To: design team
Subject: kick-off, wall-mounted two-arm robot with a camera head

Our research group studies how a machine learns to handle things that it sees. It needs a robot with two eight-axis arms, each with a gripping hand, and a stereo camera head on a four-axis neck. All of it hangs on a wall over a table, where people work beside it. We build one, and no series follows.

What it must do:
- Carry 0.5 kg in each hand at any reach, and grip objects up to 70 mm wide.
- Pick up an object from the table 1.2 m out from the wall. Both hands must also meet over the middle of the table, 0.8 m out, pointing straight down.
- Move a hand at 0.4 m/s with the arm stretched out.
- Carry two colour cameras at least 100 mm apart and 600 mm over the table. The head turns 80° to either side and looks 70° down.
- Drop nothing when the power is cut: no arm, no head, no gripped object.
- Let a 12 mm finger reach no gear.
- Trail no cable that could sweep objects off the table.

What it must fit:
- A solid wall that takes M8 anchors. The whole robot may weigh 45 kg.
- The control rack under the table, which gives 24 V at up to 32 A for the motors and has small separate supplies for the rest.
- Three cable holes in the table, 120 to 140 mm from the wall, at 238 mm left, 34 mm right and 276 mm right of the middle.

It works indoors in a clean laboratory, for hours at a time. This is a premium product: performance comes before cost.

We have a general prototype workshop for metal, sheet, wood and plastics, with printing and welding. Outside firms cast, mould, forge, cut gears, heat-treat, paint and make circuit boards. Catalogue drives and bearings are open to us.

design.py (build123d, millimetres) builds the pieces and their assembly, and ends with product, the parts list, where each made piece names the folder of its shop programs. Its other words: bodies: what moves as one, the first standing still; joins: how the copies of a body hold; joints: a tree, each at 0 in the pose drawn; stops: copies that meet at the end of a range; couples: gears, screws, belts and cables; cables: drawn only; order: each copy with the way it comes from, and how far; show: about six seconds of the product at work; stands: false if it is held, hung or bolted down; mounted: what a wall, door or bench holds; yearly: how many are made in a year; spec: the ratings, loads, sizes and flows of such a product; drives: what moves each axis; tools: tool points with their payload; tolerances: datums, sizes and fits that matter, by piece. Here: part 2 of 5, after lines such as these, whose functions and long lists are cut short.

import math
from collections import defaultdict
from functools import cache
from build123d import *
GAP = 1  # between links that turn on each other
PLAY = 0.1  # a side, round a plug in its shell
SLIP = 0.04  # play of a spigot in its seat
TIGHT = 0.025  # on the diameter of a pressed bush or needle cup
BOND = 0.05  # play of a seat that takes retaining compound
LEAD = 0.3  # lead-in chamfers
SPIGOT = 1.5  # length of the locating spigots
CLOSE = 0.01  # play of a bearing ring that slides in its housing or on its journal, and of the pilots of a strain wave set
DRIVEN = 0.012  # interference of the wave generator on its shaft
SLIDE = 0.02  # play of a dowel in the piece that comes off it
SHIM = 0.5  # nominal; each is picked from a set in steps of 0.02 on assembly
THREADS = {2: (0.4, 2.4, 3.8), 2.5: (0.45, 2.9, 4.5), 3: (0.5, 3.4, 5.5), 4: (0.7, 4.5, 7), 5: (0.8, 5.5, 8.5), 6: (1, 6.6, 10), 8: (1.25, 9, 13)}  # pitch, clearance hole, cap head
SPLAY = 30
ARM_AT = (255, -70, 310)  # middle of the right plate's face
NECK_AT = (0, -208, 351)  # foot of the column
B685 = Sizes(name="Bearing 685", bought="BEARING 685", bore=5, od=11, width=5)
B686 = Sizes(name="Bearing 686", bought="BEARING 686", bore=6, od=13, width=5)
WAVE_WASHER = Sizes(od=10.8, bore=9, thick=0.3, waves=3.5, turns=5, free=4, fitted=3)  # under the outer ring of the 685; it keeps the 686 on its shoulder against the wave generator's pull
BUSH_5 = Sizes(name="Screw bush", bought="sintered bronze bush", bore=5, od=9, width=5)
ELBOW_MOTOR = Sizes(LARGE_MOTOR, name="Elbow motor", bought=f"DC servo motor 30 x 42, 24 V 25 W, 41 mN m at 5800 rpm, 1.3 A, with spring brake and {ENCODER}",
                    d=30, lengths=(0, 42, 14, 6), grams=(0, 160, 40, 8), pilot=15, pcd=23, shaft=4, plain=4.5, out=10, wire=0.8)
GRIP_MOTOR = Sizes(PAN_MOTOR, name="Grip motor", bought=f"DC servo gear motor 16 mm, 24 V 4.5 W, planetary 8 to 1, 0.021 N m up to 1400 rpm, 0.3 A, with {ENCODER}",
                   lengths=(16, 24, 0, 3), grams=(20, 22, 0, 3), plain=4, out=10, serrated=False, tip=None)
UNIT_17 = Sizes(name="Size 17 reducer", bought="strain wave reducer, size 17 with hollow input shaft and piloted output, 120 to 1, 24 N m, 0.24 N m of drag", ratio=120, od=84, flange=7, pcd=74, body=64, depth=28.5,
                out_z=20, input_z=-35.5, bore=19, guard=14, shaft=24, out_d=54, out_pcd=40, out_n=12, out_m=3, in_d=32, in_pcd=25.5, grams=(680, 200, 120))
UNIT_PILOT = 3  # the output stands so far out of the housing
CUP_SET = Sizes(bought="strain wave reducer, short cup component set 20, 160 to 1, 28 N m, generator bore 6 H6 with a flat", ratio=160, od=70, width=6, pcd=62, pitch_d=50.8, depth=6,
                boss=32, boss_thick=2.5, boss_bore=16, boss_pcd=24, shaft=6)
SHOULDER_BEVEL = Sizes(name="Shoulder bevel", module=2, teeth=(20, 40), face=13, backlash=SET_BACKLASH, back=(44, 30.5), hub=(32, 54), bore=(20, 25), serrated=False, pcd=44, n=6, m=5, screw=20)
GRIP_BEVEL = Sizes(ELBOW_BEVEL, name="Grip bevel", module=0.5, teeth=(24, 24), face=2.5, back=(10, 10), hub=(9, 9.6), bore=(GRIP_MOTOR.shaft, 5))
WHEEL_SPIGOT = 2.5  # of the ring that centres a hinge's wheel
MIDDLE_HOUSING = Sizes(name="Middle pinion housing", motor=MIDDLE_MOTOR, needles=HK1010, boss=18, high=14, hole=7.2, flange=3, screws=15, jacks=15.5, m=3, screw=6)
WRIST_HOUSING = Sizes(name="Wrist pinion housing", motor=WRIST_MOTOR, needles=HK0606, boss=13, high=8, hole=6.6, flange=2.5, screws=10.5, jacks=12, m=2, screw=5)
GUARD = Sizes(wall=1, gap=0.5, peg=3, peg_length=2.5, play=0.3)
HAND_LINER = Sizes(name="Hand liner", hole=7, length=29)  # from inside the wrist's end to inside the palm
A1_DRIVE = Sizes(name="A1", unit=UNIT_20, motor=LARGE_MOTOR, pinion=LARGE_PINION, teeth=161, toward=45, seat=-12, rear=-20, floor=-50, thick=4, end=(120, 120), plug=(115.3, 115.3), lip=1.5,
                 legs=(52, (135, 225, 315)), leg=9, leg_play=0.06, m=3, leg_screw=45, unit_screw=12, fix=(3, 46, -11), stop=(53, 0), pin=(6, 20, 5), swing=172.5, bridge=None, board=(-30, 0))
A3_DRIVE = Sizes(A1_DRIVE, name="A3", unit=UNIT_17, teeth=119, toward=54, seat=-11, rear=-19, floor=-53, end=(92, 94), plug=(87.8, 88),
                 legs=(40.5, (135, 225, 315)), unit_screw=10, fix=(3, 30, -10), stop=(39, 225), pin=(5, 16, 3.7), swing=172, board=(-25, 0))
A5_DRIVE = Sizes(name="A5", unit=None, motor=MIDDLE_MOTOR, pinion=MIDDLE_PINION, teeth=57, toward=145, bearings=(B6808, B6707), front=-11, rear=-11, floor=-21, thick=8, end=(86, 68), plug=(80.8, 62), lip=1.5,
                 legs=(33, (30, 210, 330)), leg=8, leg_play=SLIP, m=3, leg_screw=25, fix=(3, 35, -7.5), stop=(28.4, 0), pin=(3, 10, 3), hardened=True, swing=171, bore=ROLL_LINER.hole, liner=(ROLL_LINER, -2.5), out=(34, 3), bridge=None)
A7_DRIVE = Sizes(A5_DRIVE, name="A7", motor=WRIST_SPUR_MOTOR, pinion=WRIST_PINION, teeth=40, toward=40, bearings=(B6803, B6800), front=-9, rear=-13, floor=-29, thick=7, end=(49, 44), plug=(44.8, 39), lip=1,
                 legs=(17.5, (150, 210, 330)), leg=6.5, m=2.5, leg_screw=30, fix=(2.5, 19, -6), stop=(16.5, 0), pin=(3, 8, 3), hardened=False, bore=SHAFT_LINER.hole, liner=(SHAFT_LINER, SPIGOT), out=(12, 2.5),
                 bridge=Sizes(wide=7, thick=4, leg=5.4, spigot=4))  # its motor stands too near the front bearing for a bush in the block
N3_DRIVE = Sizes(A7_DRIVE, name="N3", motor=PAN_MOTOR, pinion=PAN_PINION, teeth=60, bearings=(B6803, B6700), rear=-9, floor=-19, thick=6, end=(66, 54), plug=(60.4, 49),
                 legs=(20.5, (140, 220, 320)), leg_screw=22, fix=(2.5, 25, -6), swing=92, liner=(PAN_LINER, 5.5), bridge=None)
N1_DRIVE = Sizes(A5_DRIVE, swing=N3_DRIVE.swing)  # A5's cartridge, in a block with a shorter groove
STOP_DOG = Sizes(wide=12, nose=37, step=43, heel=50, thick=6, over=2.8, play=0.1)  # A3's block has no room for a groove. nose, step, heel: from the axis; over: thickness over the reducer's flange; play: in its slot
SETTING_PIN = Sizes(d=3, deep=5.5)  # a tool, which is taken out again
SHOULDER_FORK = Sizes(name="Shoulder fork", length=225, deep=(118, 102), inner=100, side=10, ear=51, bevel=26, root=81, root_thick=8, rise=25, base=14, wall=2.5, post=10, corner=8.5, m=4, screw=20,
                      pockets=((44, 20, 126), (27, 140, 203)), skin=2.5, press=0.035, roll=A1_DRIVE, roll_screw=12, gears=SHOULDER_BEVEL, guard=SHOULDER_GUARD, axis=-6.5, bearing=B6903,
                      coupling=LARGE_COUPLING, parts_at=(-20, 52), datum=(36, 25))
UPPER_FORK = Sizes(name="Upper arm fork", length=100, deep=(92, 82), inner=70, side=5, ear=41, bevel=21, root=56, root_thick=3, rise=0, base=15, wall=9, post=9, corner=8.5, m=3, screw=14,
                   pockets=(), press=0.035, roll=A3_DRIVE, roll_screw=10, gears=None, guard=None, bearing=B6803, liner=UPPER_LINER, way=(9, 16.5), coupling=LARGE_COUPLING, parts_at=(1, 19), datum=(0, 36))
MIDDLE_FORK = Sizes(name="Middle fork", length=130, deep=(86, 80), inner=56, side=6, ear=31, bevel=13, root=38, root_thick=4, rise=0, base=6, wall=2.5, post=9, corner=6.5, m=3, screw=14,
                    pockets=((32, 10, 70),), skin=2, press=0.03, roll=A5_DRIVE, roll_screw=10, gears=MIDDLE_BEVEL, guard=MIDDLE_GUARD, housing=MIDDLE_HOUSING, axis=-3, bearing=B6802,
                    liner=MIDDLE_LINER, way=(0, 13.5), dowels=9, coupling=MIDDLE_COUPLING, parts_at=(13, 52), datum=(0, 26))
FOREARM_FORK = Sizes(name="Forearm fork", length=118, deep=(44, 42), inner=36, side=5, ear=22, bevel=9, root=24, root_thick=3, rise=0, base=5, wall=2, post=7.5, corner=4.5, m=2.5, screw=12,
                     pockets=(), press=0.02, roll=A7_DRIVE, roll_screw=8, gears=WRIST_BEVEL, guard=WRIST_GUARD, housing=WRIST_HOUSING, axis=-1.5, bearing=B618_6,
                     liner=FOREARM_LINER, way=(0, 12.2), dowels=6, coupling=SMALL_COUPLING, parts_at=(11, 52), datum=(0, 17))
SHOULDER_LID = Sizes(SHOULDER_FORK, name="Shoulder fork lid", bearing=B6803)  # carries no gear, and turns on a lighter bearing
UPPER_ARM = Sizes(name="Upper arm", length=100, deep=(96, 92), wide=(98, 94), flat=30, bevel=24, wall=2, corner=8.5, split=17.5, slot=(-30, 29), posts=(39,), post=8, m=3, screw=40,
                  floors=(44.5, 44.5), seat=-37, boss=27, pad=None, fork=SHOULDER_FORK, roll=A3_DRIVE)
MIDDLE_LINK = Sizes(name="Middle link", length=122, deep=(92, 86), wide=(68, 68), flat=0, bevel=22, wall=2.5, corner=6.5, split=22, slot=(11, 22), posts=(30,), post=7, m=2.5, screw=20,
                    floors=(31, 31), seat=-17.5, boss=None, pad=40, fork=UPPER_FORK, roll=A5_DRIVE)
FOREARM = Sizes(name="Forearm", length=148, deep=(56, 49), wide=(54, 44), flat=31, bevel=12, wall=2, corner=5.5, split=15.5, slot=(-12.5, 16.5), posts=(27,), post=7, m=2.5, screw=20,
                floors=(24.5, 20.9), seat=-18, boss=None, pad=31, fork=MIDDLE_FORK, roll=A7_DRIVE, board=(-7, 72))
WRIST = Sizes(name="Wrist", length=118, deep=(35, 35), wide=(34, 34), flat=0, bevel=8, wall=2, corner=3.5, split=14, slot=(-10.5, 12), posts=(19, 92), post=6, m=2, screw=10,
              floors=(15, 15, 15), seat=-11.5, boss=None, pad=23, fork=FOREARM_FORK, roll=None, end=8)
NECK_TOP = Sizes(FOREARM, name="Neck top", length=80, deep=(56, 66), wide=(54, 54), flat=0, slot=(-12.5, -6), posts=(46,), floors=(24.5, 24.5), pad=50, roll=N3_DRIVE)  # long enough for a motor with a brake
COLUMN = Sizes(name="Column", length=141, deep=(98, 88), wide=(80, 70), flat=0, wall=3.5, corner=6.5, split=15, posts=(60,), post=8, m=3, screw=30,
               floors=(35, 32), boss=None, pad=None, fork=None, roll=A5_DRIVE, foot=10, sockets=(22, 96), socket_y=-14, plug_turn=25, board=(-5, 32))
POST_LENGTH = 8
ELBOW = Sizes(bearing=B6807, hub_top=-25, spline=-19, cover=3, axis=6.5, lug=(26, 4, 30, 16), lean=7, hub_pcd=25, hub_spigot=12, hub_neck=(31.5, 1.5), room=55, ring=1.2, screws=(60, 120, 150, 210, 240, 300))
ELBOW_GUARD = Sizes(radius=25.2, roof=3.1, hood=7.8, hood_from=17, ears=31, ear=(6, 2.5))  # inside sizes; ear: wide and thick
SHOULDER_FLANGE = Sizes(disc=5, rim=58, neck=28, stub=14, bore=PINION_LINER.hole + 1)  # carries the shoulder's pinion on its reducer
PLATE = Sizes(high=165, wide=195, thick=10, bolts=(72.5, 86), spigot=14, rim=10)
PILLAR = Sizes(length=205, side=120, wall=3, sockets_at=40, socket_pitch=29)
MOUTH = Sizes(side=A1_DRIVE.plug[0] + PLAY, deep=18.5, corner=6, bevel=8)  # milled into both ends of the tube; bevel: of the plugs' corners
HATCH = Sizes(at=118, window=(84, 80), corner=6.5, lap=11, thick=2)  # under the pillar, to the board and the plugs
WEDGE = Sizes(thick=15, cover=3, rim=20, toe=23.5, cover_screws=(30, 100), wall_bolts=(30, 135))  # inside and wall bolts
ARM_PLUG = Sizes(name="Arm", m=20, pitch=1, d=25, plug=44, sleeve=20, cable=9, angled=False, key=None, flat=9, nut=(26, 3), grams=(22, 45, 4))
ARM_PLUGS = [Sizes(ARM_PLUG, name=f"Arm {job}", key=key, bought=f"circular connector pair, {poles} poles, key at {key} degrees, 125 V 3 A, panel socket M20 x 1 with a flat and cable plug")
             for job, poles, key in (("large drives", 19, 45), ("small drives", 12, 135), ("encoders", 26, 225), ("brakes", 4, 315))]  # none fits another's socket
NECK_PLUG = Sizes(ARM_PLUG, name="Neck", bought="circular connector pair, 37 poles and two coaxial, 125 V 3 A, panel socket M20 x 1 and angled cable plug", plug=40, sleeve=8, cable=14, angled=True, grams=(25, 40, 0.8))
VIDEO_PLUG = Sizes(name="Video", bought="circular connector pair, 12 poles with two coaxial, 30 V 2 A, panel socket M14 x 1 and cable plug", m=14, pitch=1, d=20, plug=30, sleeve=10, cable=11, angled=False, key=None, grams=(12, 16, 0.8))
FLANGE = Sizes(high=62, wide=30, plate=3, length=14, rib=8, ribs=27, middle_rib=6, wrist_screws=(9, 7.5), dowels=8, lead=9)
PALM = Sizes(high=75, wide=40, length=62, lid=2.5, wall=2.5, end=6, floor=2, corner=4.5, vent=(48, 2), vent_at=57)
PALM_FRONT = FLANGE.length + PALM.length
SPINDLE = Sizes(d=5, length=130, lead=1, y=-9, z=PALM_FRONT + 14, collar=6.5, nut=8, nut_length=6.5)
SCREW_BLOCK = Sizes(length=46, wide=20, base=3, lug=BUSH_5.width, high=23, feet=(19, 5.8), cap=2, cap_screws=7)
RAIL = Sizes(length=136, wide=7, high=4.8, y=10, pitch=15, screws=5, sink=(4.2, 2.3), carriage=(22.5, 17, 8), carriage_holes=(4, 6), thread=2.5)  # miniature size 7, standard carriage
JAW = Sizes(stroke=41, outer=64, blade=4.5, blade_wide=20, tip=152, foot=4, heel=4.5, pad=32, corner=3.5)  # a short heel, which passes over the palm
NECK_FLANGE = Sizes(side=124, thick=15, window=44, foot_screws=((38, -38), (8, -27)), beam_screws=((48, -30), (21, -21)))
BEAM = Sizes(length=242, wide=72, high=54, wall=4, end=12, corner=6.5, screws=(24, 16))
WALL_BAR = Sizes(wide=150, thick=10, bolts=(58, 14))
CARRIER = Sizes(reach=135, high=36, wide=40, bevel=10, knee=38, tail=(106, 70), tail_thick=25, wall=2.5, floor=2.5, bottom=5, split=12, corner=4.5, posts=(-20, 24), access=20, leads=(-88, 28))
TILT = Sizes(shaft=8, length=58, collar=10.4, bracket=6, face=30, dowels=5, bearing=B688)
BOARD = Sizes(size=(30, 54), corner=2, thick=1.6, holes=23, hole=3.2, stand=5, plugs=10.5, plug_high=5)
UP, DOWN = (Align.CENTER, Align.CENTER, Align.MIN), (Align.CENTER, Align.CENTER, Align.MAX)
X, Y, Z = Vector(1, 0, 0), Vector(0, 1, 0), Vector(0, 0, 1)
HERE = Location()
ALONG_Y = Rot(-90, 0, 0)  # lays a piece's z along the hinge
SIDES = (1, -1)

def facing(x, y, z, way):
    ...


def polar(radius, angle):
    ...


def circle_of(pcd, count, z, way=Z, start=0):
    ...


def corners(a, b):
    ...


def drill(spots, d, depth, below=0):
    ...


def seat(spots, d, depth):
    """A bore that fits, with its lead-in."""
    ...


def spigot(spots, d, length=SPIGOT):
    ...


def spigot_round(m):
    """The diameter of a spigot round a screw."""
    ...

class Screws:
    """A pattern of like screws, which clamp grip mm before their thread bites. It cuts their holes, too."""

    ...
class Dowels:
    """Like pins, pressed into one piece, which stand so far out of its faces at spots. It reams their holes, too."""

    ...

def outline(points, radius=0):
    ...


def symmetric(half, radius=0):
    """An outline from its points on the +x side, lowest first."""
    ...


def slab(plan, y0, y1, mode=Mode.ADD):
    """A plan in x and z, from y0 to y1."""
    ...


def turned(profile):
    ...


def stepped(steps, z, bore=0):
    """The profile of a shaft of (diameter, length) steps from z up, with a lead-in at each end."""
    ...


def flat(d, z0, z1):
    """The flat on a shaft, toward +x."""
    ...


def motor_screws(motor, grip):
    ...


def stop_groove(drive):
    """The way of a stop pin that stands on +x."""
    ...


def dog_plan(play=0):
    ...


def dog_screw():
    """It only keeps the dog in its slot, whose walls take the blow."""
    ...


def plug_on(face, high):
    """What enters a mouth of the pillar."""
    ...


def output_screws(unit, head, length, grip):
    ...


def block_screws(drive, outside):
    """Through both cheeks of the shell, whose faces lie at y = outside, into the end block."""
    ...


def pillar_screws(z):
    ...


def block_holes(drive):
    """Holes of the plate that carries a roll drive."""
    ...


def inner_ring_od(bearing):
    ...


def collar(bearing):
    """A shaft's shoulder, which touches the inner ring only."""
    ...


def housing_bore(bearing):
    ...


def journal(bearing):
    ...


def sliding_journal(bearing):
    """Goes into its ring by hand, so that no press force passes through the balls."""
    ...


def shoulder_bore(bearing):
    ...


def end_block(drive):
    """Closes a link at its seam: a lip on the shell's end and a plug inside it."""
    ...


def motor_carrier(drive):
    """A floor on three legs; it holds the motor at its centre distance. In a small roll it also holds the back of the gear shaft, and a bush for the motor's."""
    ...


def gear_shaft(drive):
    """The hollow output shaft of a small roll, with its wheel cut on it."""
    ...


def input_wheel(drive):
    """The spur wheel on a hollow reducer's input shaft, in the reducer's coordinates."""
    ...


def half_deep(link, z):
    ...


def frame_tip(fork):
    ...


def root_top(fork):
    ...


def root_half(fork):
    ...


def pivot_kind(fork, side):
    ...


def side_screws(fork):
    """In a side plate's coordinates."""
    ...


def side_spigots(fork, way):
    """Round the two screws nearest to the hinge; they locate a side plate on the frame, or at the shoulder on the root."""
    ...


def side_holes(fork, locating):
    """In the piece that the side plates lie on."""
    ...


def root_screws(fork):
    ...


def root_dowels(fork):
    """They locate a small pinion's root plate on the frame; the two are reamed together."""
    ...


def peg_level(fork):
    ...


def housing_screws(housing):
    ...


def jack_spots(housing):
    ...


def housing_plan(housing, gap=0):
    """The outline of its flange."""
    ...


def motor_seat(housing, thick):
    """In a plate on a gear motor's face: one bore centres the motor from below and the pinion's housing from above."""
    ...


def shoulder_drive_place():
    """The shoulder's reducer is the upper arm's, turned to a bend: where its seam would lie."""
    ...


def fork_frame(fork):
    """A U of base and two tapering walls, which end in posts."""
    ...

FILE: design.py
@cache
def fork_side(fork, driven=False):
    """A side plate, which runs on past the frame as a bevelled ear."""
    half, end = fork.deep[1] / 2, fork.length + fork.ear
    with BuildPart() as plate:
        extrude(symmetric([(fork.deep[0] / 2, 0), (half, fork.length), (half, end - fork.bevel), (half - fork.bevel, end)]), amount=fork.side, dir=Z)
        for wide, start, stop in fork.pockets:
            extrude(symmetric([(wide, start), (wide, stop)], fork.corner), amount=fork.side - fork.skin, dir=Z, mode=Mode.SUBTRACT)
        spigot(side_spigots(fork, -Z), spigot_round(fork.m))
        side_screws(fork).clear()
        drill(side_spigots(fork, Z), THREADS[fork.m][1], SPIGOT)
        seat([facing(0, fork.length, 0, -Z)], ELBOW.hub_spigot if driven else fork.bearing.bore, fork.side)
        if driven:
            hub_screws().moved(Pos(0, fork.length) * Rot(180, 0, 0) * Pos(0, 0, fork.inner / 2)).clear()
        if fork.gears or driven:  # for the setting pin
            seat([Pos(fork.datum[0], fork.length + fork.datum[1], fork.side)], SETTING_PIN.d + SLIDE, fork.side)
        if fork.guard:  # for its pegs
            drill([facing(side * fork.guard.pegs, peg_level(fork), 0, -Z) for side in SIDES], GUARD.peg + GUARD.play, GUARD.peg_length + GUARD.play)
    return plate.part


@cache
def fork_root(fork):
    """Closes the frame between the ears, and carries the bend's motor or reducer."""
    tip = frame_tip(fork)
    with BuildPart() as plate:
        with Locations((0, 0, tip)):
            Box(2 * root_half(fork), fork.inner - (0 if fork.rise else 4 * PLAY), fork.root_thick + fork.rise, align=UP)
        root_screws(fork).clear()
        if fork is SHOULDER_FORK:  # its walls hold the ears against the bevel gears' thrust
            with Locations((0, 0, root_top(fork))):
                Box(2 * (root_half(fork) - fork.post), fork.inner, fork.rise, align=DOWN, mode=Mode.SUBTRACT)
            with Locations(shoulder_drive_place()):
                block_holes(A3_DRIVE)
            side_holes(fork, True)
        else:
            drill([Pos(*fork.way, root_top(fork))], fork.liner.hole, fork.root_thick)
            if fork.gears:
                root_dowels(fork).fast(fork.root_thick)
                with Locations((0, fork.axis, tip)):
                    motor_seat(fork.housing, fork.root_thick)
    return plate.part


@cache
def pinion_housing(housing):
    """Holds a bevel pinion close behind its teeth. Two screws in the jacking threads lift it, and it strips the pinion off the motor."""
    with BuildPart() as body:
        extrude(housing_plan(housing), amount=housing.flange, dir=Z)
        Cylinder(housing.boss / 2, housing.high, align=UP)
        spigot([facing(0, 0, 0, -Z)], housing.motor.pilot, SPIGOT - LEAD)
        seat([Pos(0, 0, housing.high)], housing.needles.od - TIGHT, housing.needles.width + 1)
        Hole(housing.hole / 2)
        housing_screws(housing).clear()
        drill(jack_spots(housing), housing.m, housing.flange)
    return body.part


def pivot_profile(fork):
    bearing = fork.bearing
    return stepped([(sliding_journal(bearing), bearing.width + SHIM), (collar(bearing), GAP - SHIM), (bearing.bore + fork.press, fork.side)], -GAP - bearing.width, bearing.bore - 7 if fork is MIDDLE_FORK else 0)


@cache
def pivot(fork):
    """Pressed into an ear from inside, up to its collar. It slides in its bearing, so the ear comes off by hand."""
    with BuildPart() as pin:
        turned(pivot_profile(fork))
    return pin.part


# ---------------------------------------------------------------- Tongues and the column


def half_wide(link, z):
    return (link.wide[0] + (link.wide[1] - link.wide[0]) * max(z - link.flat, 0) / (link.length - link.flat)) / 2


def shell_end(link):
    return link.length - (GAP + link.roll.lip if link.roll else 0)


def post_spots(link, y, way):
    return [facing(side * round(half_deep(link, z) - link.post / 2, 1), y, z, way) for z in link.posts for side in SIDES]


def lid_screws(link):
    outside = math.floor(10 * half_wide(link, link.posts[-1] + 1.12 * link.m) + 1e-6) / 10
    return Screws("Sunk", link.m, link.screw, outside - link.split, post_spots(link, outside, Y))


def shell_screws(link):
    return block_screws(link.roll, max(link.roll.end[1] / 2, link.wide[1] / 2)).moved(Pos(0, 0, link.length))


def wheel_place(link):
    """The apex of the bevel wheel, with a tooth toward the pinion."""
    return Pos(0, link.fork.axis, 0) * ALONG_Y * Rot(0, 0, 90)


def bevel_screws(gears, grip):
    return Screws("Sunk", gears.m, gears.screw, grip, circle_of(gears.pcd, gears.n, -gears.back[1] - grip, -Z, 180 / gears.n))


def cheek(link):
    return link.wide[0] / 2 + link.seat


def wheel_fixing(link):
    """Through the cheek."""
    return bevel_screws(link.fork.gears, cheek(link))


def wheel_ring_profile(link):
    """In the wheel's coordinates."""
    gears, bearing = link.fork.gears, link.fork.bearing
    long = cheek(link) - bearing.width
    return stepped([(bearing.od - SLIP, long), (gears.bore[1] - SLIP, WHEEL_SPIGOT)], -gears.back[1] - long, math.ceil(inner_ring_od(bearing) + 0.5))


@cache
def wheel_ring(link):
    """Centres the wheel in its cheek, and is the shoulder of that cheek's bearing"""
    with BuildPart() as ring:
        turned(wheel_ring_profile(link))
    return ring.part


def arch(half, axis, low):
    """A tunnel's section: round over the pinion's axis, and straight down to y = low."""
    with BuildSketch() as section:
        with BuildLine():
            Polyline((-half, axis), (-half, low), (half, low), (half, axis))
            ThreePointArc((half, axis), (0, axis + half), (-half, axis))
        make_face()
    return section.sketch


@cache
def gear_guard(link):
    """Stands still with the fork, and fills the tongue's slot at every angle, so that no gap takes a 12 mm finger. Its pegs are shut in by the side plates. Its origin is the hinge"""
    fork, g, wall = link.fork, link.fork.guard, GUARD.wall
    root, low, across = root_top(fork) - fork.length, link.slot[0] + GUARD.gap, fork.inner - 2 * GUARD.play
    half, over, under = g.foot
    disc = lambda radius, y0, y1, mode=Mode.ADD: add(Solid.make_cylinder(radius, y1 - y0, Plane((0, y0, 0), z_dir=Y)), mode=mode)
    with BuildPart() as guard:
        disc(g.radius + wall, low, g.top)
        extrude(Pos(0, 0, root) * arch(g.tunnel + wall, fork.axis, low), amount=-root - g.hood, dir=Z)
        with Locations((0, low, root)):
            Box(2 * (g.tunnel + wall), g.top - low, -root, align=(Align.CENTER, Align.MIN, Align.MIN))
        with Locations((0, 0, root)):
            Box(2 * half, across, over, align=UP)
            if under:
                Box(2 * (root_half(fork) - fork.post - GUARD.gap), across, under, align=DOWN)
        spigot([facing(x, y, peg_level(fork) - fork.length, Y * y) for x, y in corners(g.pegs, across / 2)], GUARD.peg, GUARD.peg_length + GUARD.play)
        if fork is SHOULDER_FORK:  # the loom crosses the drum, over a deck that covers the wheel, and leaves it by a slit
            taper = lambda more, angle: Solid.make_cone(g.tunnel + more, g.cone[1] + more, g.room - g.cone[0], Plane((0, fork.axis, -g.room), X, Z), angle)
            add(taper(wall, 180))
            disc(g.radius, low, g.top - wall, Mode.SUBTRACT)
            disc(g.radius, g.deck, g.deck + wall)
            add(taper(0, 360), mode=Mode.SUBTRACT)
            with Locations((0, low, -g.room)):  # the drum's wall ends in a blunt lip on either side
                Box(g.mouth, g.deck - low, g.room, align=(Align.CENTER, Align.MIN, Align.MIN), mode=Mode.SUBTRACT)
            with Locations((0, 0, -g.slit[1])):
                Box(3 * g.radius, g.slit[0], 2 * g.radius, align=UP, mode=Mode.SUBTRACT)
            disc(g.eye / 2, g.top - wall, g.top, Mode.SUBTRACT)
            drill([facing(0, fork.axis, root - under, -Z)], SHOULDER_FLANGE.rim + 2 * GAP, under - GUARD.play)
        else:  # the loom runs over the tunnel, in a channel that leads it to the hinge
            with Locations((0, fork.axis, root)):
                Box(2 * (g.channel + wall), link.split - GUARD.gap - fork.axis, -root - g.room, align=(Align.CENTER, Align.MIN, Align.MIN))
            with Locations((0, fork.axis + g.tunnel + wall, root)):
                Box(2 * g.channel, fork.way[1] + g.channel - fork.axis - g.tunnel - wall, -root, align=(Align.CENTER, Align.MIN, Align.MIN), mode=Mode.SUBTRACT)
            disc(g.radius, low, g.top - wall, Mode.SUBTRACT)
            extrude(Pos(0, fork.axis, root) * housing_plan(fork.housing, GUARD.gap), amount=fork.housing.flange + GUARD.play, dir=Z, mode=Mode.SUBTRACT)
        extrude(Pos(0, 0, root - under) * arch(g.tunnel, fork.axis, low - GUARD.gap), amount=under - root - g.room, dir=Z, mode=Mode.SUBTRACT)
    return guard.part


def board_place_in(link, floor):
    return Location(Plane((link.board[0], BOARD.stand - floor, link.board[1]), x_dir=Z if link is COLUMN else X, z_dir=Y))


def board_posts(place):
    feet = [place * Pos(0, side * BOARD.holes) for side in SIDES]
    with Locations(*feet):
        Cylinder(3.5, BOARD.stand + 1, align=DOWN)
    drill(feet, 3, BOARD.stand + 1.5)


@cache
def shell(link):
    """The hollow link before it is parted into shell and lid."""
    end, nose, wall, radius = shell_end(link), link.deep[0] / 2, link.wall, link.corner
    inside = lambda z: half_deep(link, z) - wall
    last = link.length + link.roll.rear - GAP if link.roll else end - link.end
    starts, stops = [z + POST_LENGTH / 2 for z in link.posts], [z - POST_LENGTH / 2 for z in link.posts] + [last]
    if link.fork:
        bevel = link.bevel - 0.6 * wall
        outer, first = [(nose - link.bevel, -nose), (nose, link.bevel - nose), (nose, 0)], [(nose - wall - bevel, wall - nose), (nose - wall, bevel + wall - nose)]
    else:
        outer, first = [(nose, 0)], [(inside(link.foot), link.foot)]
    bays = [[*first, (min(inside(stops[0]), inside(0)), stops[0])], *[[(inside(a), a), (inside(b), b)] for a, b in zip(starts, stops[1:])]]
    with BuildPart() as body:
        slab(symmetric([*outer, (half_deep(link, end), end)]), -link.wide[0] / 2, link.wide[0] / 2)
        if link.wide[0] != link.wide[1]:
            taper = [(link.wide[0] / 2, -2 * nose), (link.wide[0] / 2, link.flat), (link.wide[1] / 2, link.length)]
            extrude(Plane.YZ * symmetric(taper), amount=2 * nose, both=True, mode=Mode.INTERSECT)
        low = lambda floor: link.seat if link.pad else -floor
        for bay, floor in zip(bays, link.floors):
            slab(symmetric(bay, radius), low(floor), floor, Mode.SUBTRACT)
        for z, floor in zip(link.posts, link.floors[1:]):
            between = round(half_deep(link, z) - link.post, 1)
            bottom = -floor if link.pad and z > link.pad else low(floor)
            slab(symmetric([(between, z - POST_LENGTH - radius), (between, z + POST_LENGTH + radius)], radius), bottom, floor, Mode.SUBTRACT)
        if link.pad:
            for a, b, floor in zip([link.pad, *starts[1:]], stops[1:], link.floors[1:]):
                slab(symmetric([(inside(a), a), (inside(b), b)], radius), -floor, 0, Mode.SUBTRACT)
        if link.roll:
            across, high = link.roll.plug[0] / 2 + PLAY, link.roll.plug[1] / 2
            slab(symmetric([(across, last - 2 * radius), (across, end + 2 * radius)], radius), -high, high, Mode.SUBTRACT)
            shell_screws(link).clear()
        if link.fork:
            with Locations((0, link.slot[0], link.slot[1])):
                Box(4 * nose, link.split - link.slot[0], 2 * nose, align=(Align.CENTER, Align.MIN, Align.MAX), mode=Mode.SUBTRACT)
    return body.part


@cache
def shell_half(link):
    with BuildPart() as half:
        add(shell(link))
        split(bisect_by=Plane((0, link.split, 0), z_dir=Y), keep=Keep.BOTTOM)
        seat(post_spots(link, link.split, Y), spigot_round(link.m) + SLIP, SPIGOT + 0.5)
        lid_screws(link).tap()
        if link.boss:
            with Locations(facing(0, link.seat, 0, Y)):
                Cylinder(link.boss, cheek(link) - 1, align=DOWN)
        if link.fork:  # for the setting pin
            seat([facing(link.fork.datum[0], -link.wide[0] / 2, link.fork.datum[1], -Y)], SETTING_PIN.d + SLIDE, SETTING_PIN.deep)
        if link.fork and link.fork.gears:  # one bore takes the bearing from outside and the wheel's ring from inside
            seat([facing(0, -link.wide[0] / 2, 0, -Y)], housing_bore(link.fork.bearing), cheek(link))
            wheel_fixing(link).moved(wheel_place(link)).clear()
    return half.part


@cache
def lid_half(link):
    with BuildPart() as half:
        add(shell(link))
        split(bisect_by=Plane((0, link.split, 0), z_dir=Y), keep=Keep.TOP)
        spigot(post_spots(link, link.split, -Y), spigot_round(link.m))
        lid_screws(link).clear()
        drill(post_spots(link, link.split - SPIGOT, -Y), THREADS[link.m][1], SPIGOT)
        if link.fork:
            bearing, outside = pivot_kind(link.fork, 1).bearing, [facing(0, link.wide[0] / 2, 0, Y)]
            with Locations(*outside):
                Cylinder(bearing.od / 2 + 2, bearing.width + 1, align=DOWN)
            seat(outside, housing_bore(bearing), bearing.width)
            drill(outside, shoulder_bore(bearing), bearing.width + 1)
    return half.part


# ---------------------------------------------------------------- Arm base


def plate_screws():
    return Screws("Cap", 8, 20, PLATE.thick, [Pos(x, y) for x, y in corners(*PLATE.bolts)])


def wedge_corners():
    """x runs along the plate toward the neck, y from the plate's back toward the wall."""
    sine, cosine = math.sin(math.radians(SPLAY)), math.cos(math.radians(SPLAY))
    to_wall = lambda x: (-ARM_AT[1] - PLATE.thick * cosine + x * sine) / cosine
    thin, thick = -PLATE.wide / 2, PLATE.wide / 2 - WEDGE.cover
    return [(thin, 0), (thick, 0), (thick, to_wall(thick)), (thin, to_wall(thin))]


def cover_screws():
    """In the wedge's coordinates, whose z is upright."""
    return Screws("Sunk", 3, 10, WEDGE.cover, [facing(PLATE.wide / 2, y, side * PLATE.bolts[0], X) for y in WEDGE.cover_screws for side in SIDES])


def wedge_screws():
    """From the front, through a cheek into the wall's anchors"""
    wall = Pos(*wedge_corners()[3]) * Rot(0, 0, SPLAY)
    return Screws("Cap", 8, 50, WEDGE.rim, [wall * facing(along, -WEDGE.rim, 0, -Y) for along in WEDGE.wall_bolts])


@cache
def make_wedge_cheek():
    """Open toward the wall plate, so that a driver reaches its wall bolts."""
    a, b, c, d = wedge_corners()
    rail = lambda x: d[1] + (x - d[0]) * math.tan(math.radians(SPLAY)) - WEDGE.rim / math.cos(math.radians(SPLAY))
    near, far = a[0] + WEDGE.toe, b[0] - WEDGE.rim
    with BuildPart() as cheek_plate:
        with BuildSketch():
            Polygon(a, b, c, d, align=None)
            add(outline([(near, -WEDGE.rim), (far, -WEDGE.rim), (far, rail(far)), (near, rail(near))], WEDGE.rim / 4), mode=Mode.SUBTRACT)
        extrude(amount=WEDGE.thick / 2, both=True)
        Screws("Cap", 8, 20, PLATE.thick, [facing(side * PLATE.bolts[1], -PLATE.thick, 0, -Y) for side in SIDES]).tap()
        cover_screws().moved(Pos(0, 0, -PLATE.bolts[0])).tap()
        wedge_screws().clear()
    return cheek_plate.part


@cache
def make_wedge_cover():
    with BuildPart() as cover:
        with Locations((PLATE.wide / 2, 0, 0)):
            Box(WEDGE.cover, math.floor(wedge_corners()[2][1]), 2 * PLATE.bolts[0] + WEDGE.thick, align=(Align.MAX, Align.MIN, Align.CENTER))
        cover_screws().clear()
    return cover.part


@cache
def make_wall_plate():
    side = A1_DRIVE.plug[0]
    with BuildPart() as plate:
        Box(PLATE.high, PLATE.wide, PLATE.thick, align=DOWN)
        plug_on(HERE, PLATE.spigot)
        with BuildSketch(Plane.XY.offset(PLATE.spigot)):
            RectangleRounded(side - 2 * PLATE.rim, side - 2 * PLATE.rim, PLATE.rim + 4)
        extrude(amount=-PLATE.spigot - PLATE.thick / 2, mode=Mode.SUBTRACT)
        plate_screws().clear()
        pillar_screws(PLATE.spigot / 2).tap()
    return plate.part


def pillar_sockets():
    return [Location(Plane((-PILLAR.side / 2, (k - 1.5) * PILLAR.socket_pitch, PILLAR.sockets_at), x_dir=Z, z_dir=-X)) for k in range(len(ARM_PLUGS))]


def socket_section(plug, play):
    """A socket's thread, with the flat that keeps it from turning."""
    with BuildSketch() as section:
        Circle(plug.m / 2 + play)
        with Locations((plug.flat + play, 0)):
            Rectangle(plug.m, plug.m, align=(Align.MIN, Align.CENTER), mode=Mode.SUBTRACT)
    return section.sketch


HATCH_PLACE = Location(Plane((-PILLAR.side / 2, 0, HATCH.at), x_dir=Y, z_dir=-X))


def hatch_screws():
    return Screws("Sunk", 3, 6, HATCH.thick, [Pos(x, y, HATCH.thick) for x, y in corners(*[(side + HATCH.lap) / 2 for side in HATCH.window])])


@cache
def make_pillar_cover():
    with BuildPart() as cover:
        with BuildSketch():
            RectangleRounded(*[side + 2 * HATCH.lap for side in HATCH.window], HATCH.lap / 2)
        extrude(amount=HATCH.thick)
        hatch_screws().clear()
    return cover.part


@cache
def make_pillar():
    long = PILLAR.length - GAP - A1_DRIVE.lip
    with BuildPart() as tube:
        with BuildSketch():
            Rectangle(PILLAR.side, PILLAR.side)
            Rectangle(PILLAR.side - 2 * PILLAR.wall, PILLAR.side - 2 * PILLAR.wall, mode=Mode.SUBTRACT)
        extrude(amount=long)
        with BuildSketch(Plane.XY, Plane.XY.offset(long - MOUTH.deep)):
            RectangleRounded(MOUTH.side, MOUTH.side, MOUTH.corner)
        extrude(amount=MOUTH.deep, mode=Mode.SUBTRACT)
        pillar_screws(PLATE.spigot / 2).clear()
        pillar_screws(PILLAR.length + A1_DRIVE.fix[2]).clear()
        for spot in pillar_sockets():
            extrude(spot * socket_section(ARM_PLUG, PLAY), amount=PILLAR.wall, dir=X, mode=Mode.SUBTRACT)
        with BuildSketch(Plane(HATCH_PLACE)):
            RectangleRounded(*HATCH.window, HATCH.corner)
        extrude(amount=-PILLAR.wall, mode=Mode.SUBTRACT)
        hatch_screws().moved(HATCH_PLACE).tap(PILLAR.wall)
    return tube.part


# ---------------------------------------------------------------- Roll drives


def make_a1_end_block():
    return end_block(A1_DRIVE)


def make_a1_motor_carrier():
    return motor_carrier(A1_DRIVE)


def make_a1_input_wheel():
    return input_wheel(A1_DRIVE)


def make_a3_end_block():
    return end_block(A3_DRIVE)


@cache
def make_stop_dog():
    """Let into a corner of A3's end block; its nose reaches over the reducer's flange, and the stop pin meets its hollow flanks."""
    with BuildPart() as dog:
        extrude(dog_plan(), amount=STOP_DOG.thick, dir=-Z)
        with Locations((-STOP_DOG.step, 0, -STOP_DOG.over)):
            Box(STOP_DOG.step, STOP_DOG.wide, STOP_DOG.thick, align=(Align.MIN, Align.CENTER, Align.MAX), mode=Mode.SUBTRACT)
        extrude(stop_groove(A3_DRIVE), amount=STOP_DOG.thick, dir=-Z, mode=Mode.SUBTRACT)
        dog_screw().clear()
    return dog.part


def make_a3_motor_carrier():
    return motor_carrier(A3_DRIVE)


def make_a3_input_wheel():
    return input_wheel(A3_DRIVE)


def make_a5_end_block():
    return end_block(A5_DRIVE)


def make_a5_motor_carrier():
    return motor_carrier(A5_DRIVE)


def make_a5_gear_shaft():
    return gear_shaft(A5_DRIVE)


def make_a7_end_block():
    return end_block(A7_DRIVE)


def make_a7_motor_carrier():
    return motor_carrier(A7_DRIVE)


def make_a7_gear_shaft():
    return gear_shaft(A7_DRIVE)


def make_n1_end_block():
    return end_block(N1_DRIVE)


def make_n3_end_block():
    return end_block(N3_DRIVE)


def make_n3_motor_carrier():
    return motor_carrier(N3_DRIVE)


def make_n3_gear_shaft():
    return gear_shaft(N3_DRIVE)


# ---------------------------------------------------------------- Shoulder and upper arm


def make_shoulder_fork_frame():
    return fork_frame(SHOULDER_FORK)


def make_shoulder_fork_side():
    return fork_side(SHOULDER_FORK)


def make_shoulder_fork_root():
    return fork_root(SHOULDER_FORK)


def make_shoulder_fork_pivot():
    return pivot(SHOULDER_FORK)


def make_shoulder_fork_lid_pivot():
    return pivot(SHOULDER_LID)


def make_shoulder_guard():
    return gear_guard(UPPER_ARM)


def make_shoulder_wheel_ring():
    return wheel_ring(UPPER_ARM)


def flange_screws():
    return output_screws(UNIT_17, "Sunk", 8, SHOULDER_FLANGE.disc - 1)


def pinion_flange_profile():
    """In the reducer's coordinates."""
    f, face, pilot = SHOULDER_FLANGE, UNIT_17.out_z, UNIT_17.out_d / 2 + SLIP / 2
    shoulder, rim, relief = SHOULDER_FORK.root - SHOULDER_BEVEL.back[0] - SHIM, face - UNIT_PILOT + GAP, UNIT_17.shaft / 2 + 0.5
    stub = stepped([(f.neck + 4, f.disc - 1), (f.neck, shoulder - face - f.disc + 1), (SHOULDER_BEVEL.bore[0], f.stub)], face, f.bore)[4:]
    return [(f.bore / 2, face + 1.5), (relief, face + 1.5), (relief, face), (pilot, face), (pilot, rim + LEAD), (pilot + LEAD, rim), (f.rim / 2, rim), (f.rim / 2, face + f.disc - 1), *stub]


@cache
def make_pinion_flange():
    """Hollow for the loom"""
    top = pinion_flange_profile()[-1][1]
    with BuildPart() as flange:
        turned(pinion_flange_profile())
        flat(SHOULDER_BEVEL.bore[0], top - SHOULDER_FLANGE.stub, top)
        flange_screws().clear()
    return flange.part


def make_upper_arm_shell():
    return shell_half(UPPER_ARM)


def make_upper_arm_lid():
    return lid_half(UPPER_ARM)


def make_upper_arm_fork_frame():
    return fork_frame(UPPER_FORK)


def make_upper_arm_fork_side():
    return fork_side(UPPER_FORK)


def make_upper_arm_fork_driven_side():
    return fork_side(UPPER_FORK, True)


def make_upper_arm_fork_root():
    return fork_root(UPPER_FORK)


def make_upper_arm_fork_pivot():
    return pivot(UPPER_FORK)


# ---------------------------------------------------------------- The elbow's drive, with z along the hinge and the motor toward -y


def hub_screws():
    return Screws("Sunk", 4, 12, UPPER_FORK.side, circle_of(ELBOW.hub_pcd, 6, -UPPER_FORK.inner / 2 - UPPER_FORK.side, -Z))


def cup_screws():
    return Screws("Cap", 3, 10, CUP_SET.boss_thick, circle_of(CUP_SET.boss_pcd, 6, ELBOW.hub_top + CUP_SET.boss_thick, start=30))


def elbow_cover_screws():
    grip = CUP_SET.width + ELBOW.cover
    return Screws("Sunk", 3, 16, grip, [Pos(*polar(CUP_SET.pcd / 2, a - 90), ELBOW.spline + grip) for a in ELBOW.screws])


COVER_TOP = ELBOW.spline + CUP_SET.width + ELBOW.cover


def elbow_guard_screws():
    """Their tips stand in two spare holes of the circular spline."""
    return Screws("Cap", 2, 6, ELBOW_GUARD.ear[1], circle_of(2 * ELBOW_GUARD.ears, 2, COVER_TOP + ELBOW_GUARD.ear[1]))


def elbow_motor_place():
    return Location(Plane((0, -ELBOW.lug[0] - ELBOW.lug[1], ELBOW.axis), x_dir=X, z_dir=Y))


ELBOW_PLACE = Rot(0, ELBOW.lean, 0) * ALONG_Y  # in the middle link; the lean makes room for the A5 motor
INPUT_FOOT = ELBOW.hub_top + 2  # top of the hub's spigot and of the input shaft's lower bearing
INPUT_NECK = ELBOW.spline + CUP_SET.width + GAP  # underside of its upper bearing


def elbow_hub_profile():
    ear, bearing = UPPER_FORK.side - 1, ELBOW.bearing
    neck, long = ELBOW.hub_neck  # narrower than the flexspline's boss, so that the diaphragm flexes freely
    steps = [(ELBOW.hub_spigot - SLIP, ear), (collar(bearing), GAP), (journal(bearing), ELBOW.hub_top + MIDDLE_LINK.wide[0] / 2 - long), (neck, long - LEAD)]
    steps += [(neck - 2 * LEAD, LEAD), (CUP_SET.boss_bore - CLOSE, INPUT_FOOT - ELBOW.hub_top)]
    return [corner for corner in stepped(steps, -UPPER_FORK.inner / 2 - ear) if math.dist(corner, (neck / 2 - LEAD, ELBOW.hub_top - LEAD)) > 0.001]  # its edge is broken


def elbow_hub_bores():
    """The 685 slides in the first, on its wave washer."""
    deep = B685.width + WAVE_WASHER.fitted
    return (B685.od + CLOSE, deep), (shoulder_bore(B685), deep + GAP)


@cache
def make_elbow_hub():
    through, (housing, relief) = ELBOW.hub_top + UPPER_FORK.inner / 2, elbow_hub_bores()
    with BuildPart() as hub:
        turned(elbow_hub_profile())
        seat([Pos(0, 0, INPUT_FOOT)], *housing)
        drill([Pos(0, 0, INPUT_FOOT)], *relief)
        hub_screws().tap(through)
        cup_screws().tap(through)
    return hub.part


RING_FOOT = ELBOW.bearing.width - MIDDLE_LINK.wide[0] / 2


def elbow_ring_profile():
    bore, outer, top = shoulder_bore(ELBOW.bearing) / 2, ELBOW.room / 2 - PLAY, ELBOW.spline - BOND
    return [(bore, RING_FOOT), (outer, RING_FOOT), (outer, top), (outer - ELBOW.ring, top), (outer - ELBOW.ring, RING_FOOT + ELBOW.ring), (bore, RING_FOOT + ELBOW.ring)]


@cache
def make_elbow_bearing_ring():
    """The big bearing's shoulder, shut in under the circular spline."""
    with BuildPart() as ring:
        turned(elbow_ring_profile())
    return ring.part


def elbow_input_profile():
    """A taper leads from the upper journal onto the wave generator's seat."""
    pressed = CUP_SET.shaft + DRIVEN
    steps = [(journal(B685), B685.width), (collar(B685) + 0.4, ELBOW.spline - INPUT_FOOT), (pressed, INPUT_NECK - ELBOW.spline), (sliding_journal(B686), ELBOW.axis - 6.5 - INPUT_NECK)]
    return [(r, z - GAP if (2 * r, z) == (pressed, INPUT_NECK) else z) for r, z in stepped(steps, INPUT_FOOT - B685.width)]


@cache
def make_elbow_input_shaft():
    with BuildPart() as shaft:
        turned(elbow_input_profile())
        flat(CUP_SET.shaft, ELBOW.spline, ELBOW.axis)
    return shaft.part

@cache
def make_elbow_cover():
    """Clamps the circular spline, and carries the motor and the upper bearing, which alone locates the input shaft."""
    under = ELBOW.spline + CUP_SET.width
    reach, thick, wide, top = ELBOW.lug
    with BuildPart() as cover:
        with Locations((0, 0, under + ELBOW.cover)):
            Cylinder(CUP_SET.od / 2 + 1.5, ELBOW.cover + 2, align=DOWN)
        with Locations((0, 0, under)):
            Cylinder(B686.od / 2 + 2.5, INPUT_NECK + B686.width + 1 - under, align=UP)
        with Locations((0, -reach - thick / 2, under)):
            Box(wide, thick, top - under, align=UP)
        seat([facing(0, 0, under - 2, -Z)], CUP_SET.od + CLOSE, 2)
        drill([facing(0, 0, under, -Z)], CUP_SET.pitch_d + 2, GAP)
        seat([facing(0, 0, INPUT_NECK, -Z)], housing_bore(B686), B686.width)
        drill([facing(0, 0, INPUT_NECK, -Z)], shoulder_bore(B686), B686.width + 1)
        elbow_cover_screws().clear()
        elbow_guard_screws().tap(ELBOW.cover)
        seat([elbow_motor_place() * Rot(180, 0, 0)], ELBOW_MOTOR.pilot + SLIP, thick)
        motor_screws(ELBOW_MOTOR, thick).moved(elbow_motor_place()).clear()
    return cover.part


@cache
def make_elbow_guard():
    """A drum over the bevel wheel and a hood over its pinion, up to the motor's lug: it keeps the grease in, and the loom and dirt out."""
    g, wall, lug = ELBOW_GUARD, GUARD.wall, 2 * PLAY - ELBOW.lug[0]
    hood = lambda half: arch(half, ELBOW.axis, COVER_TOP)
    with BuildPart() as guard:
        with BuildSketch(Plane.XY.offset(COVER_TOP)):
            SlotCenterToCenter(2 * g.ears, g.ear[0])
        extrude(amount=g.ear[1])
        with Locations((0, 0, COVER_TOP)):
            Cylinder(g.radius + wall, g.roof + wall - COVER_TOP, align=UP)
        slab(hood(g.hood + wall), lug, wall - g.hood_from)
        with Locations((0, 0, COVER_TOP)):
            Cylinder(g.radius, g.roof - COVER_TOP, align=UP, mode=Mode.SUBTRACT)
        slab(hood(g.hood), lug, -g.hood_from, Mode.SUBTRACT)
        split(bisect_by=Plane((0, lug, 0), z_dir=Y), keep=Keep.TOP)
        elbow_guard_screws().clear()
    return guard.part


# ---------------------------------------------------------------- Middle link, forearm and wrist


@cache
def make_middle_link_shell():
    outside, bearing = [facing(0, -MIDDLE_LINK.wide[0] / 2, 0, -Y)], ELBOW.bearing
    inside = [facing(0, MIDDLE_LINK.seat, 0, Y)]
    with BuildPart() as body:
        add(shell_half(MIDDLE_LINK))
        seat(outside, housing_bore(bearing), bearing.width)
        seat(inside, CUP_SET.od + CLOSE, MIDDLE_LINK.seat - ELBOW.spline)
        drill(inside, ELBOW.room, MIDDLE_LINK.seat - RING_FOOT)
        elbow_cover_screws().moved(ELBOW_PLACE).tap()
    return body.part


def make_middle_link_lid():
    return lid_half(MIDDLE_LINK)


def make_middle_fork_frame():
    return fork_frame(MIDDLE_FORK)


def make_middle_fork_side():
    return fork_side(MIDDLE_FORK)


def make_middle_fork_root():
    return fork_root(MIDDLE_FORK)


def make_middle_fork_pivot():
    return pivot(MIDDLE_FORK)


def make_middle_pinion_housing():
    return pinion_housing(MIDDLE_HOUSING)


def make_wrist_pinion_housing():
    return pinion_housing(WRIST_HOUSING)


def make_middle_guard():
    return gear_guard(FOREARM)


def make_middle_wheel_ring():
    return wheel_ring(FOREARM)


def make_wrist_guard():
    return gear_guard(WRIST)


def make_wrist_wheel_ring():
    return wheel_ring(WRIST)


FOREARM_BOARD = board_place_in(FOREARM, FOREARM.floors[1])


@cache
def make_forearm_shell():
    with BuildPart() as body:
        add(shell_half(FOREARM))
        board_posts(FOREARM_BOARD)
    return body.part


def make_forearm_lid():
    return lid_half(FOREARM)


def make_forearm_fork_frame():
    return fork_frame(FOREARM_FORK)


def make_forearm_fork_side():
    return fork_side(FOREARM_FORK)


def make_forearm_fork_root():
    return fork_root(FOREARM_FORK)


def make_forearm_fork_pivot():
    return pivot(FOREARM_FORK)


def wrist_screws():
    return Screws("Cap", 3, 10, FLANGE.plate, [Pos(x, y, FLANGE.plate) for x, y in corners(*FLANGE.wrist_screws)])


def flange_dowels():
    """Through the flange's middle rib; they locate it on the wrist, and the palm on it; the three are reamed together"""
    return Dowels(3, FLANGE.length + 10, 5, [Pos(0, side * FLANGE.dowels, FLANGE.length) for side in SIDES])


LINER_MOUTH = Pos(FLANGE.lead, 0, FLANGE.length + PALM.end + GAP)  # where the grip motor's lead comes out in the palm
HAND_PLACE = Pos(0, 0, WRIST.length) * Rot(0, 0, -90)


@cache
def make_wrist_shell():
    with BuildPart() as body:
        add(shell_half(WRIST))
        wrist_screws().moved(HAND_PLACE).tap(WRIST.end + 2)
        flange_dowels().moved(HAND_PLACE).under(FLANGE.length, WRIST.end + 2)
        drill([HAND_PLACE * Pos(FLANGE.lead, 0)], HAND_LINER.hole + 2 * PLAY, WRIST.end + 1)
    return body.part


def make_wrist_lid():
    return lid_half(WRIST)


# ---------------------------------------------------------------- Gripper


def palm_screws():
    return Screws("Sunk", 3, 20, FLANGE.length, [facing(x, y, 0, -Z) for x, y in corners(FLANGE.ribs, FLANGE.wide / 4)])


def palm_lid_screws():
    x, z = PALM.high / 2 - 4, PALM.length / 2 - 4
    return Screws("Sunk", 2.5, 8, PALM.lid, [facing(a, PALM.wide / 2, PALM_FRONT - PALM.length / 2 + b, Y) for a, b in corners(x, z)])


def screw_block_screws():
    return Screws("Sunk", 2.5, 8, SCREW_BLOCK.base, [Pos(side * SCREW_BLOCK.feet[0], SPINDLE.y + side * SCREW_BLOCK.feet[1], PALM_FRONT + SCREW_BLOCK.base) for side in SIDES])


def cap_screws():
    x, top = GRIP_BEVEL.back[1] + SCREW_BLOCK.lug / 2, PALM_FRONT + SCREW_BLOCK.high + SCREW_BLOCK.cap
    return Screws("Sunk", 2, 6, SCREW_BLOCK.cap, [Pos(side * x, SPINDLE.y + side * SCREW_BLOCK.cap_screws, top) for side in SIDES])


def rail_screws():
    grip = RAIL.high - RAIL.sink[1]
    return Screws("Cap", 2, 6, grip, [Pos((k - (RAIL.screws - 1) / 2) * RAIL.pitch, RAIL.y, PALM_FRONT + grip) for k in range(RAIL.screws)])


CARRIAGE_X = JAW.stroke + (RAIL.carriage[0] + 0.5) / 2  # with the jaws open
CARRIAGE_TOP = PALM_FRONT + RAIL.carriage[2]
NUT_X = JAW.outer - SPINDLE.nut_length


def stop_screws():
    return Screws("Cap", 2, 4, 0, [Pos(side * (CARRIAGE_X + RAIL.carriage[0] / 2 + THREADS[2][2] / 2), RAIL.y, PALM_FRONT + RAIL.high) for side in SIDES])


def jaw_screws(side=1):
    return Screws("Cap", 2, 6, JAW.foot, [Pos(side * CARRIAGE_X + x, RAIL.y + y, CARRIAGE_TOP + JAW.foot) for x, y in corners(*RAIL.carriage_holes)])


@cache
def make_wrist_flange():
    with BuildPart() as flange:
        Box(FLANGE.high, FLANGE.wide, FLANGE.plate, align=UP)
        with Locations(*[(side * FLANGE.ribs, 0) for side in SIDES]):
            Box(FLANGE.rib, FLANGE.wide, FLANGE.length, align=UP)
        Box(FLANGE.middle_rib, FLANGE.wide, FLANGE.length, align=UP)
        wrist_screws().clear()
        palm_screws().clear()
        flange_dowels().fast(FLANGE.length)
        drill([Pos(FLANGE.lead, 0, FLANGE.plate)], HAND_LINER.hole, FLANGE.plate)
    return flange.part


@cache
def make_palm():
    back, top = FLANGE.length, PALM.wide / 2 - PALM.lid
    inside, cut = PALM.high / 2 - PALM.wall, 5
    with BuildPart() as body:
        slab(symmetric([(PALM.high / 2, back), (PALM.high / 2, PALM_FRONT)]), -PALM.wide / 2, top)
        a, b = back + PALM.end, PALM_FRONT - PALM.end
        slab(symmetric([(inside - cut, a), (inside, a + cut - 1), (inside, b - cut + 1), (inside - cut, b)], PALM.corner), PALM.floor - PALM.wide / 2, top, Mode.SUBTRACT)
        drill([Pos(0, SPINDLE.y, PALM_FRONT)], GRIP_MOTOR.d + 1.5, PALM.end)
        drill([LINER_MOUTH * Pos(0, 0, -GAP)], HAND_LINER.hole + 2 * PLAY, PALM.end)  # it goes on over the liner
        with BuildSketch(Plane.XZ.offset(PALM.wide / 2)):  # a vent over the motor
            with Locations((0, PALM.vent_at)):
                SlotOverall(*PALM.vent)
        extrude(amount=-PALM.floor, mode=Mode.SUBTRACT)
        palm_lid_screws().tap()
        flange_dowels().over(PALM.end)
        for screws in (palm_screws(), screw_block_screws()):
            screws.tap(PALM.end + 1)
        rail_screws().tap(PALM.end + 3)
    return body.part


@cache
def make_palm_lid():
    with BuildPart() as lid:
        slab(symmetric([(PALM.high / 2, FLANGE.length), (PALM.high / 2, PALM_FRONT)]), PALM.wide / 2 - PALM.lid, PALM.wide / 2)
        palm_lid_screws().clear()
    return lid.part


@cache
def make_screw_block():
    """Carries the grip motor below and the twin screw between its lugs."""
    lug = GRIP_BEVEL.back[1] + SCREW_BLOCK.lug
    foot = Pos(0, SPINDLE.y, PALM_FRONT)
    with BuildPart() as block:
        with Locations(foot):
            Box(SCREW_BLOCK.length, SCREW_BLOCK.wide, SCREW_BLOCK.base, align=UP)
            with Locations(*[(side * (lug - SCREW_BLOCK.lug / 2), 0) for side in SIDES]):
                Box(SCREW_BLOCK.lug, SCREW_BLOCK.wide, SCREW_BLOCK.high, align=UP)
        seat([facing(side * lug, SPINDLE.y, SPINDLE.z, X * side) for side in SIDES], BUSH_5.od, SCREW_BLOCK.lug)
        seat([foot * Pos(0, 0, SCREW_BLOCK.base)], GRIP_MOTOR.pilot + SLIP, SCREW_BLOCK.base)
        motor_screws(GRIP_MOTOR, SCREW_BLOCK.base).moved(foot).clear()
        screw_block_screws().clear()
        cap_screws().tap()
    return block.part


@cache
def make_screw_block_cap():
    """Bridges the lugs, and shuts in the mitre gears with a wall on either side."""
    with BuildPart() as cap:
        with Locations((0, SPINDLE.y, PALM_FRONT + SCREW_BLOCK.high)):
            Box(2 * (GRIP_BEVEL.back[1] + SCREW_BLOCK.lug + GAP), SCREW_BLOCK.wide, SCREW_BLOCK.cap, align=UP)
        with Locations(*[(0, SPINDLE.y + side * (SCREW_BLOCK.wide - SCREW_BLOCK.cap) / 2, PALM_FRONT + SCREW_BLOCK.high) for side in SIDES]):
            Box(2 * (GRIP_BEVEL.back[1] - 2 * PLAY), SCREW_BLOCK.cap, SCREW_BLOCK.high - SCREW_BLOCK.base - 2 * PLAY, align=DOWN)
        cap_screws().clear()
    return cap.part


@cache
def make_right_jaw():
    low, high = SPINDLE.y - SPINDLE.nut / 2 - 3, RAIL.y + RAIL.carriage[1] / 2
    top, foot, blade = SPINDLE.z + SPINDLE.nut / 2 + 3, CARRIAGE_TOP + JAW.foot, JAW.blade_wide / 2
    heel, beside = CARRIAGE_TOP - JAW.heel, RAIL.y - RAIL.carriage[1] / 2 - 0.5  # the blade runs on behind the screw, beside the carriage
    with BuildPart() as jaw:
        with BuildSketch(Plane.YZ.offset(JAW.outer)) as finger:
            Polygon((low, heel), (beside - 2 * JAW.heel, heel), (beside, CARRIAGE_TOP), (high, CARRIAGE_TOP), (high, top), (blade, top), (blade, JAW.tip), (-blade, JAW.tip), (-blade, top), (low, top), align=None)
            fillet([v for v in finger.vertices() if abs(v.X) == blade and v.Y == top], 4.5)
        extrude(amount=-JAW.blade)
        with BuildSketch(Plane.YZ.offset(NUT_X)) as boss:  # round the nut, and clear of the foot's screws
            Polygon((low, CARRIAGE_TOP), (high, CARRIAGE_TOP), (high, foot), (2 * SPINDLE.y - low, foot), (2 * SPINDLE.y - low, top), (low, top), align=None)
            fillet([v for v in boss.vertices() if v.X < high and v.Y == foot], JAW.corner)
        extrude(amount=SPINDLE.nut_length)
        with Locations((JAW.outer, RAIL.y, CARRIAGE_TOP)):
            Box(JAW.outer - CARRIAGE_X + RAIL.carriage[0] / 2, RAIL.carriage[1], JAW.foot, align=(Align.MAX, Align.CENTER, Align.MIN))
        seat([facing(NUT_X, SPINDLE.y, SPINDLE.z, -X)], SPINDLE.nut, SPINDLE.nut_length)
        jaw_screws().clear()
    return jaw.part


@cache
def make_left_jaw():
    with BuildPart() as jaw:
        add(mirror(make_right_jaw(), Plane.YZ, mode=Mode.PRIVATE))
    return jaw.part


@cache
def make_finger_pad():
    inner, outer, root = JAW.stroke, JAW.outer - JAW.blade, JAW.tip - JAW.pad
    with BuildPart() as pad:
        slab(outline([(inner + 2, root), (outer, root), (outer, JAW.tip), (inner + 2, JAW.tip), (inner, JAW.tip - 2), (inner, root + 2)]), -JAW.blade_wide / 2, JAW.blade_wide / 2)
    return pad.part


# ---------------------------------------------------------------- Neck; in its coordinates x points to the wall


BEAM_TOP = -NECK_FLANGE.thick
BEAM_END = -NECK_AT[1] - WALL_BAR.thick
COLUMN_BOARD = board_place_in(COLUMN, COLUMN.floors[0])


def bar_screws():
    return Screws("Sunk", 6, 20, WALL_BAR.thick, [facing(-NECK_AT[1], y, BEAM_TOP - BEAM.high / 2 + z, X) for y, z in corners(*BEAM.screws)])


def wall_screws():
    return Screws("Cap", 8, 40, WALL_BAR.thick, [facing(BEAM_END, y, BEAM_TOP - BEAM.high / 2 + z, -X) for y, z in corners(*WALL_BAR.bolts)])


def beam_screws():
    xs, ys = NECK_FLANGE.beam_screws
    return Screws("Cap", 6, 16, BEAM.wall, [facing(x, y, BEAM_TOP - BEAM.wall, -Z) for x in xs for y in ys])


def foot_screws():
    """All in the column's shell, so that its lid comes off by itself."""
    xs, ys = NECK_FLANGE.foot_screws
    return Screws("Sunk", 5, 25, NECK_FLANGE.thick, [facing(x, y, BEAM_TOP, -Z) for x in xs for y in ys])


def column_sockets():
    lean = Vector(2 * COLUMN.length, 0, COLUMN.deep[0] - COLUMN.deep[1])
    return [Location(Plane((half_deep(COLUMN, z), COLUMN.socket_y, z), x_dir=-Y, z_dir=lean)) * Rot(0, 0, COLUMN.plug_turn) for z in COLUMN.sockets]


@cache
def make_neck_wall_bar():
    with BuildPart() as bar:
        with Locations((BEAM_END, 0, BEAM_TOP)):
            Box(WALL_BAR.thick, WALL_BAR.wide, BEAM.high, align=(Align.MIN, Align.CENTER, Align.MAX))
        bar_screws().clear()
        wall_screws().clear()
    return bar.part


@cache
def make_neck_beam():
    with BuildPart() as beam:
        with Locations((BEAM_END, 0, BEAM_TOP)):
            Box(BEAM.length, BEAM.wide, BEAM.high, align=(Align.MAX, Align.CENTER, Align.MAX))
        with BuildSketch(Plane.XY.offset(BEAM_TOP - BEAM.wall)):  # open underneath
            with Locations((BEAM_END - BEAM.end, 0)):
                RectangleRounded(BEAM.length - BEAM.end - BEAM.wall, BEAM.wide - 2 * BEAM.wall, BEAM.corner, align=(Align.MAX, Align.CENTER))
        extrude(amount=-BEAM.high, mode=Mode.SUBTRACT)
        bar_screws().tap(BEAM.end + 1)
        beam_screws().clear()
    return beam.part


@cache
def make_neck_flange():
    with BuildPart() as flange:
        with BuildSketch():
            Rectangle(NECK_FLANGE.side, NECK_FLANGE.side)
            Circle(NECK_FLANGE.window / 2, mode=Mode.SUBTRACT)
        extrude(amount=-NECK_FLANGE.thick)
        foot_screws().clear()
        beam_screws().tap(NECK_FLANGE.thick)
    return flange.part


@cache
def make_column_shell():
    with BuildPart() as body:
        add(shell_half(COLUMN))
        board_posts(COLUMN_BOARD)
        for spot, plug in zip(column_sockets(), (NECK_PLUG, VIDEO_PLUG)):
            drill([spot], plug.m, COLUMN.wall + 3)
        foot_screws().tap(COLUMN.foot + 1)
    return body.part


def make_column_lid():
    return lid_half(COLUMN)


def make_neck_top_shell():
    return shell_half(NECK_TOP)


def make_neck_top_lid():
    return lid_half(NECK_TOP)


# ---------------------------------------------------------------- Head; the carrier's origin is the pan seam, and the cameras look along -x


TILT_PLACE = Pos(-CARRIER.reach, 0, CARRIER.high / 2)
TILT_MOTOR = TILT_PLACE * Location(Plane((TILT.face, 0, 0), x_dir=Z, z_dir=-X))
TAIL_SLOPE = math.degrees(math.atan2(CARRIER.tail[1] - CARRIER.high, CARRIER.tail[0] - CARRIER.knee))
TAIL_END = Pos(CARRIER.tail[0], 0, CARRIER.tail[1]) * Rot(0, -TAIL_SLOPE, 0)  # its upper corner, with x along the tail
TAIL_SOCKET = TAIL_END * facing(-20, -2, -CARRIER.tail_thick, -Z)
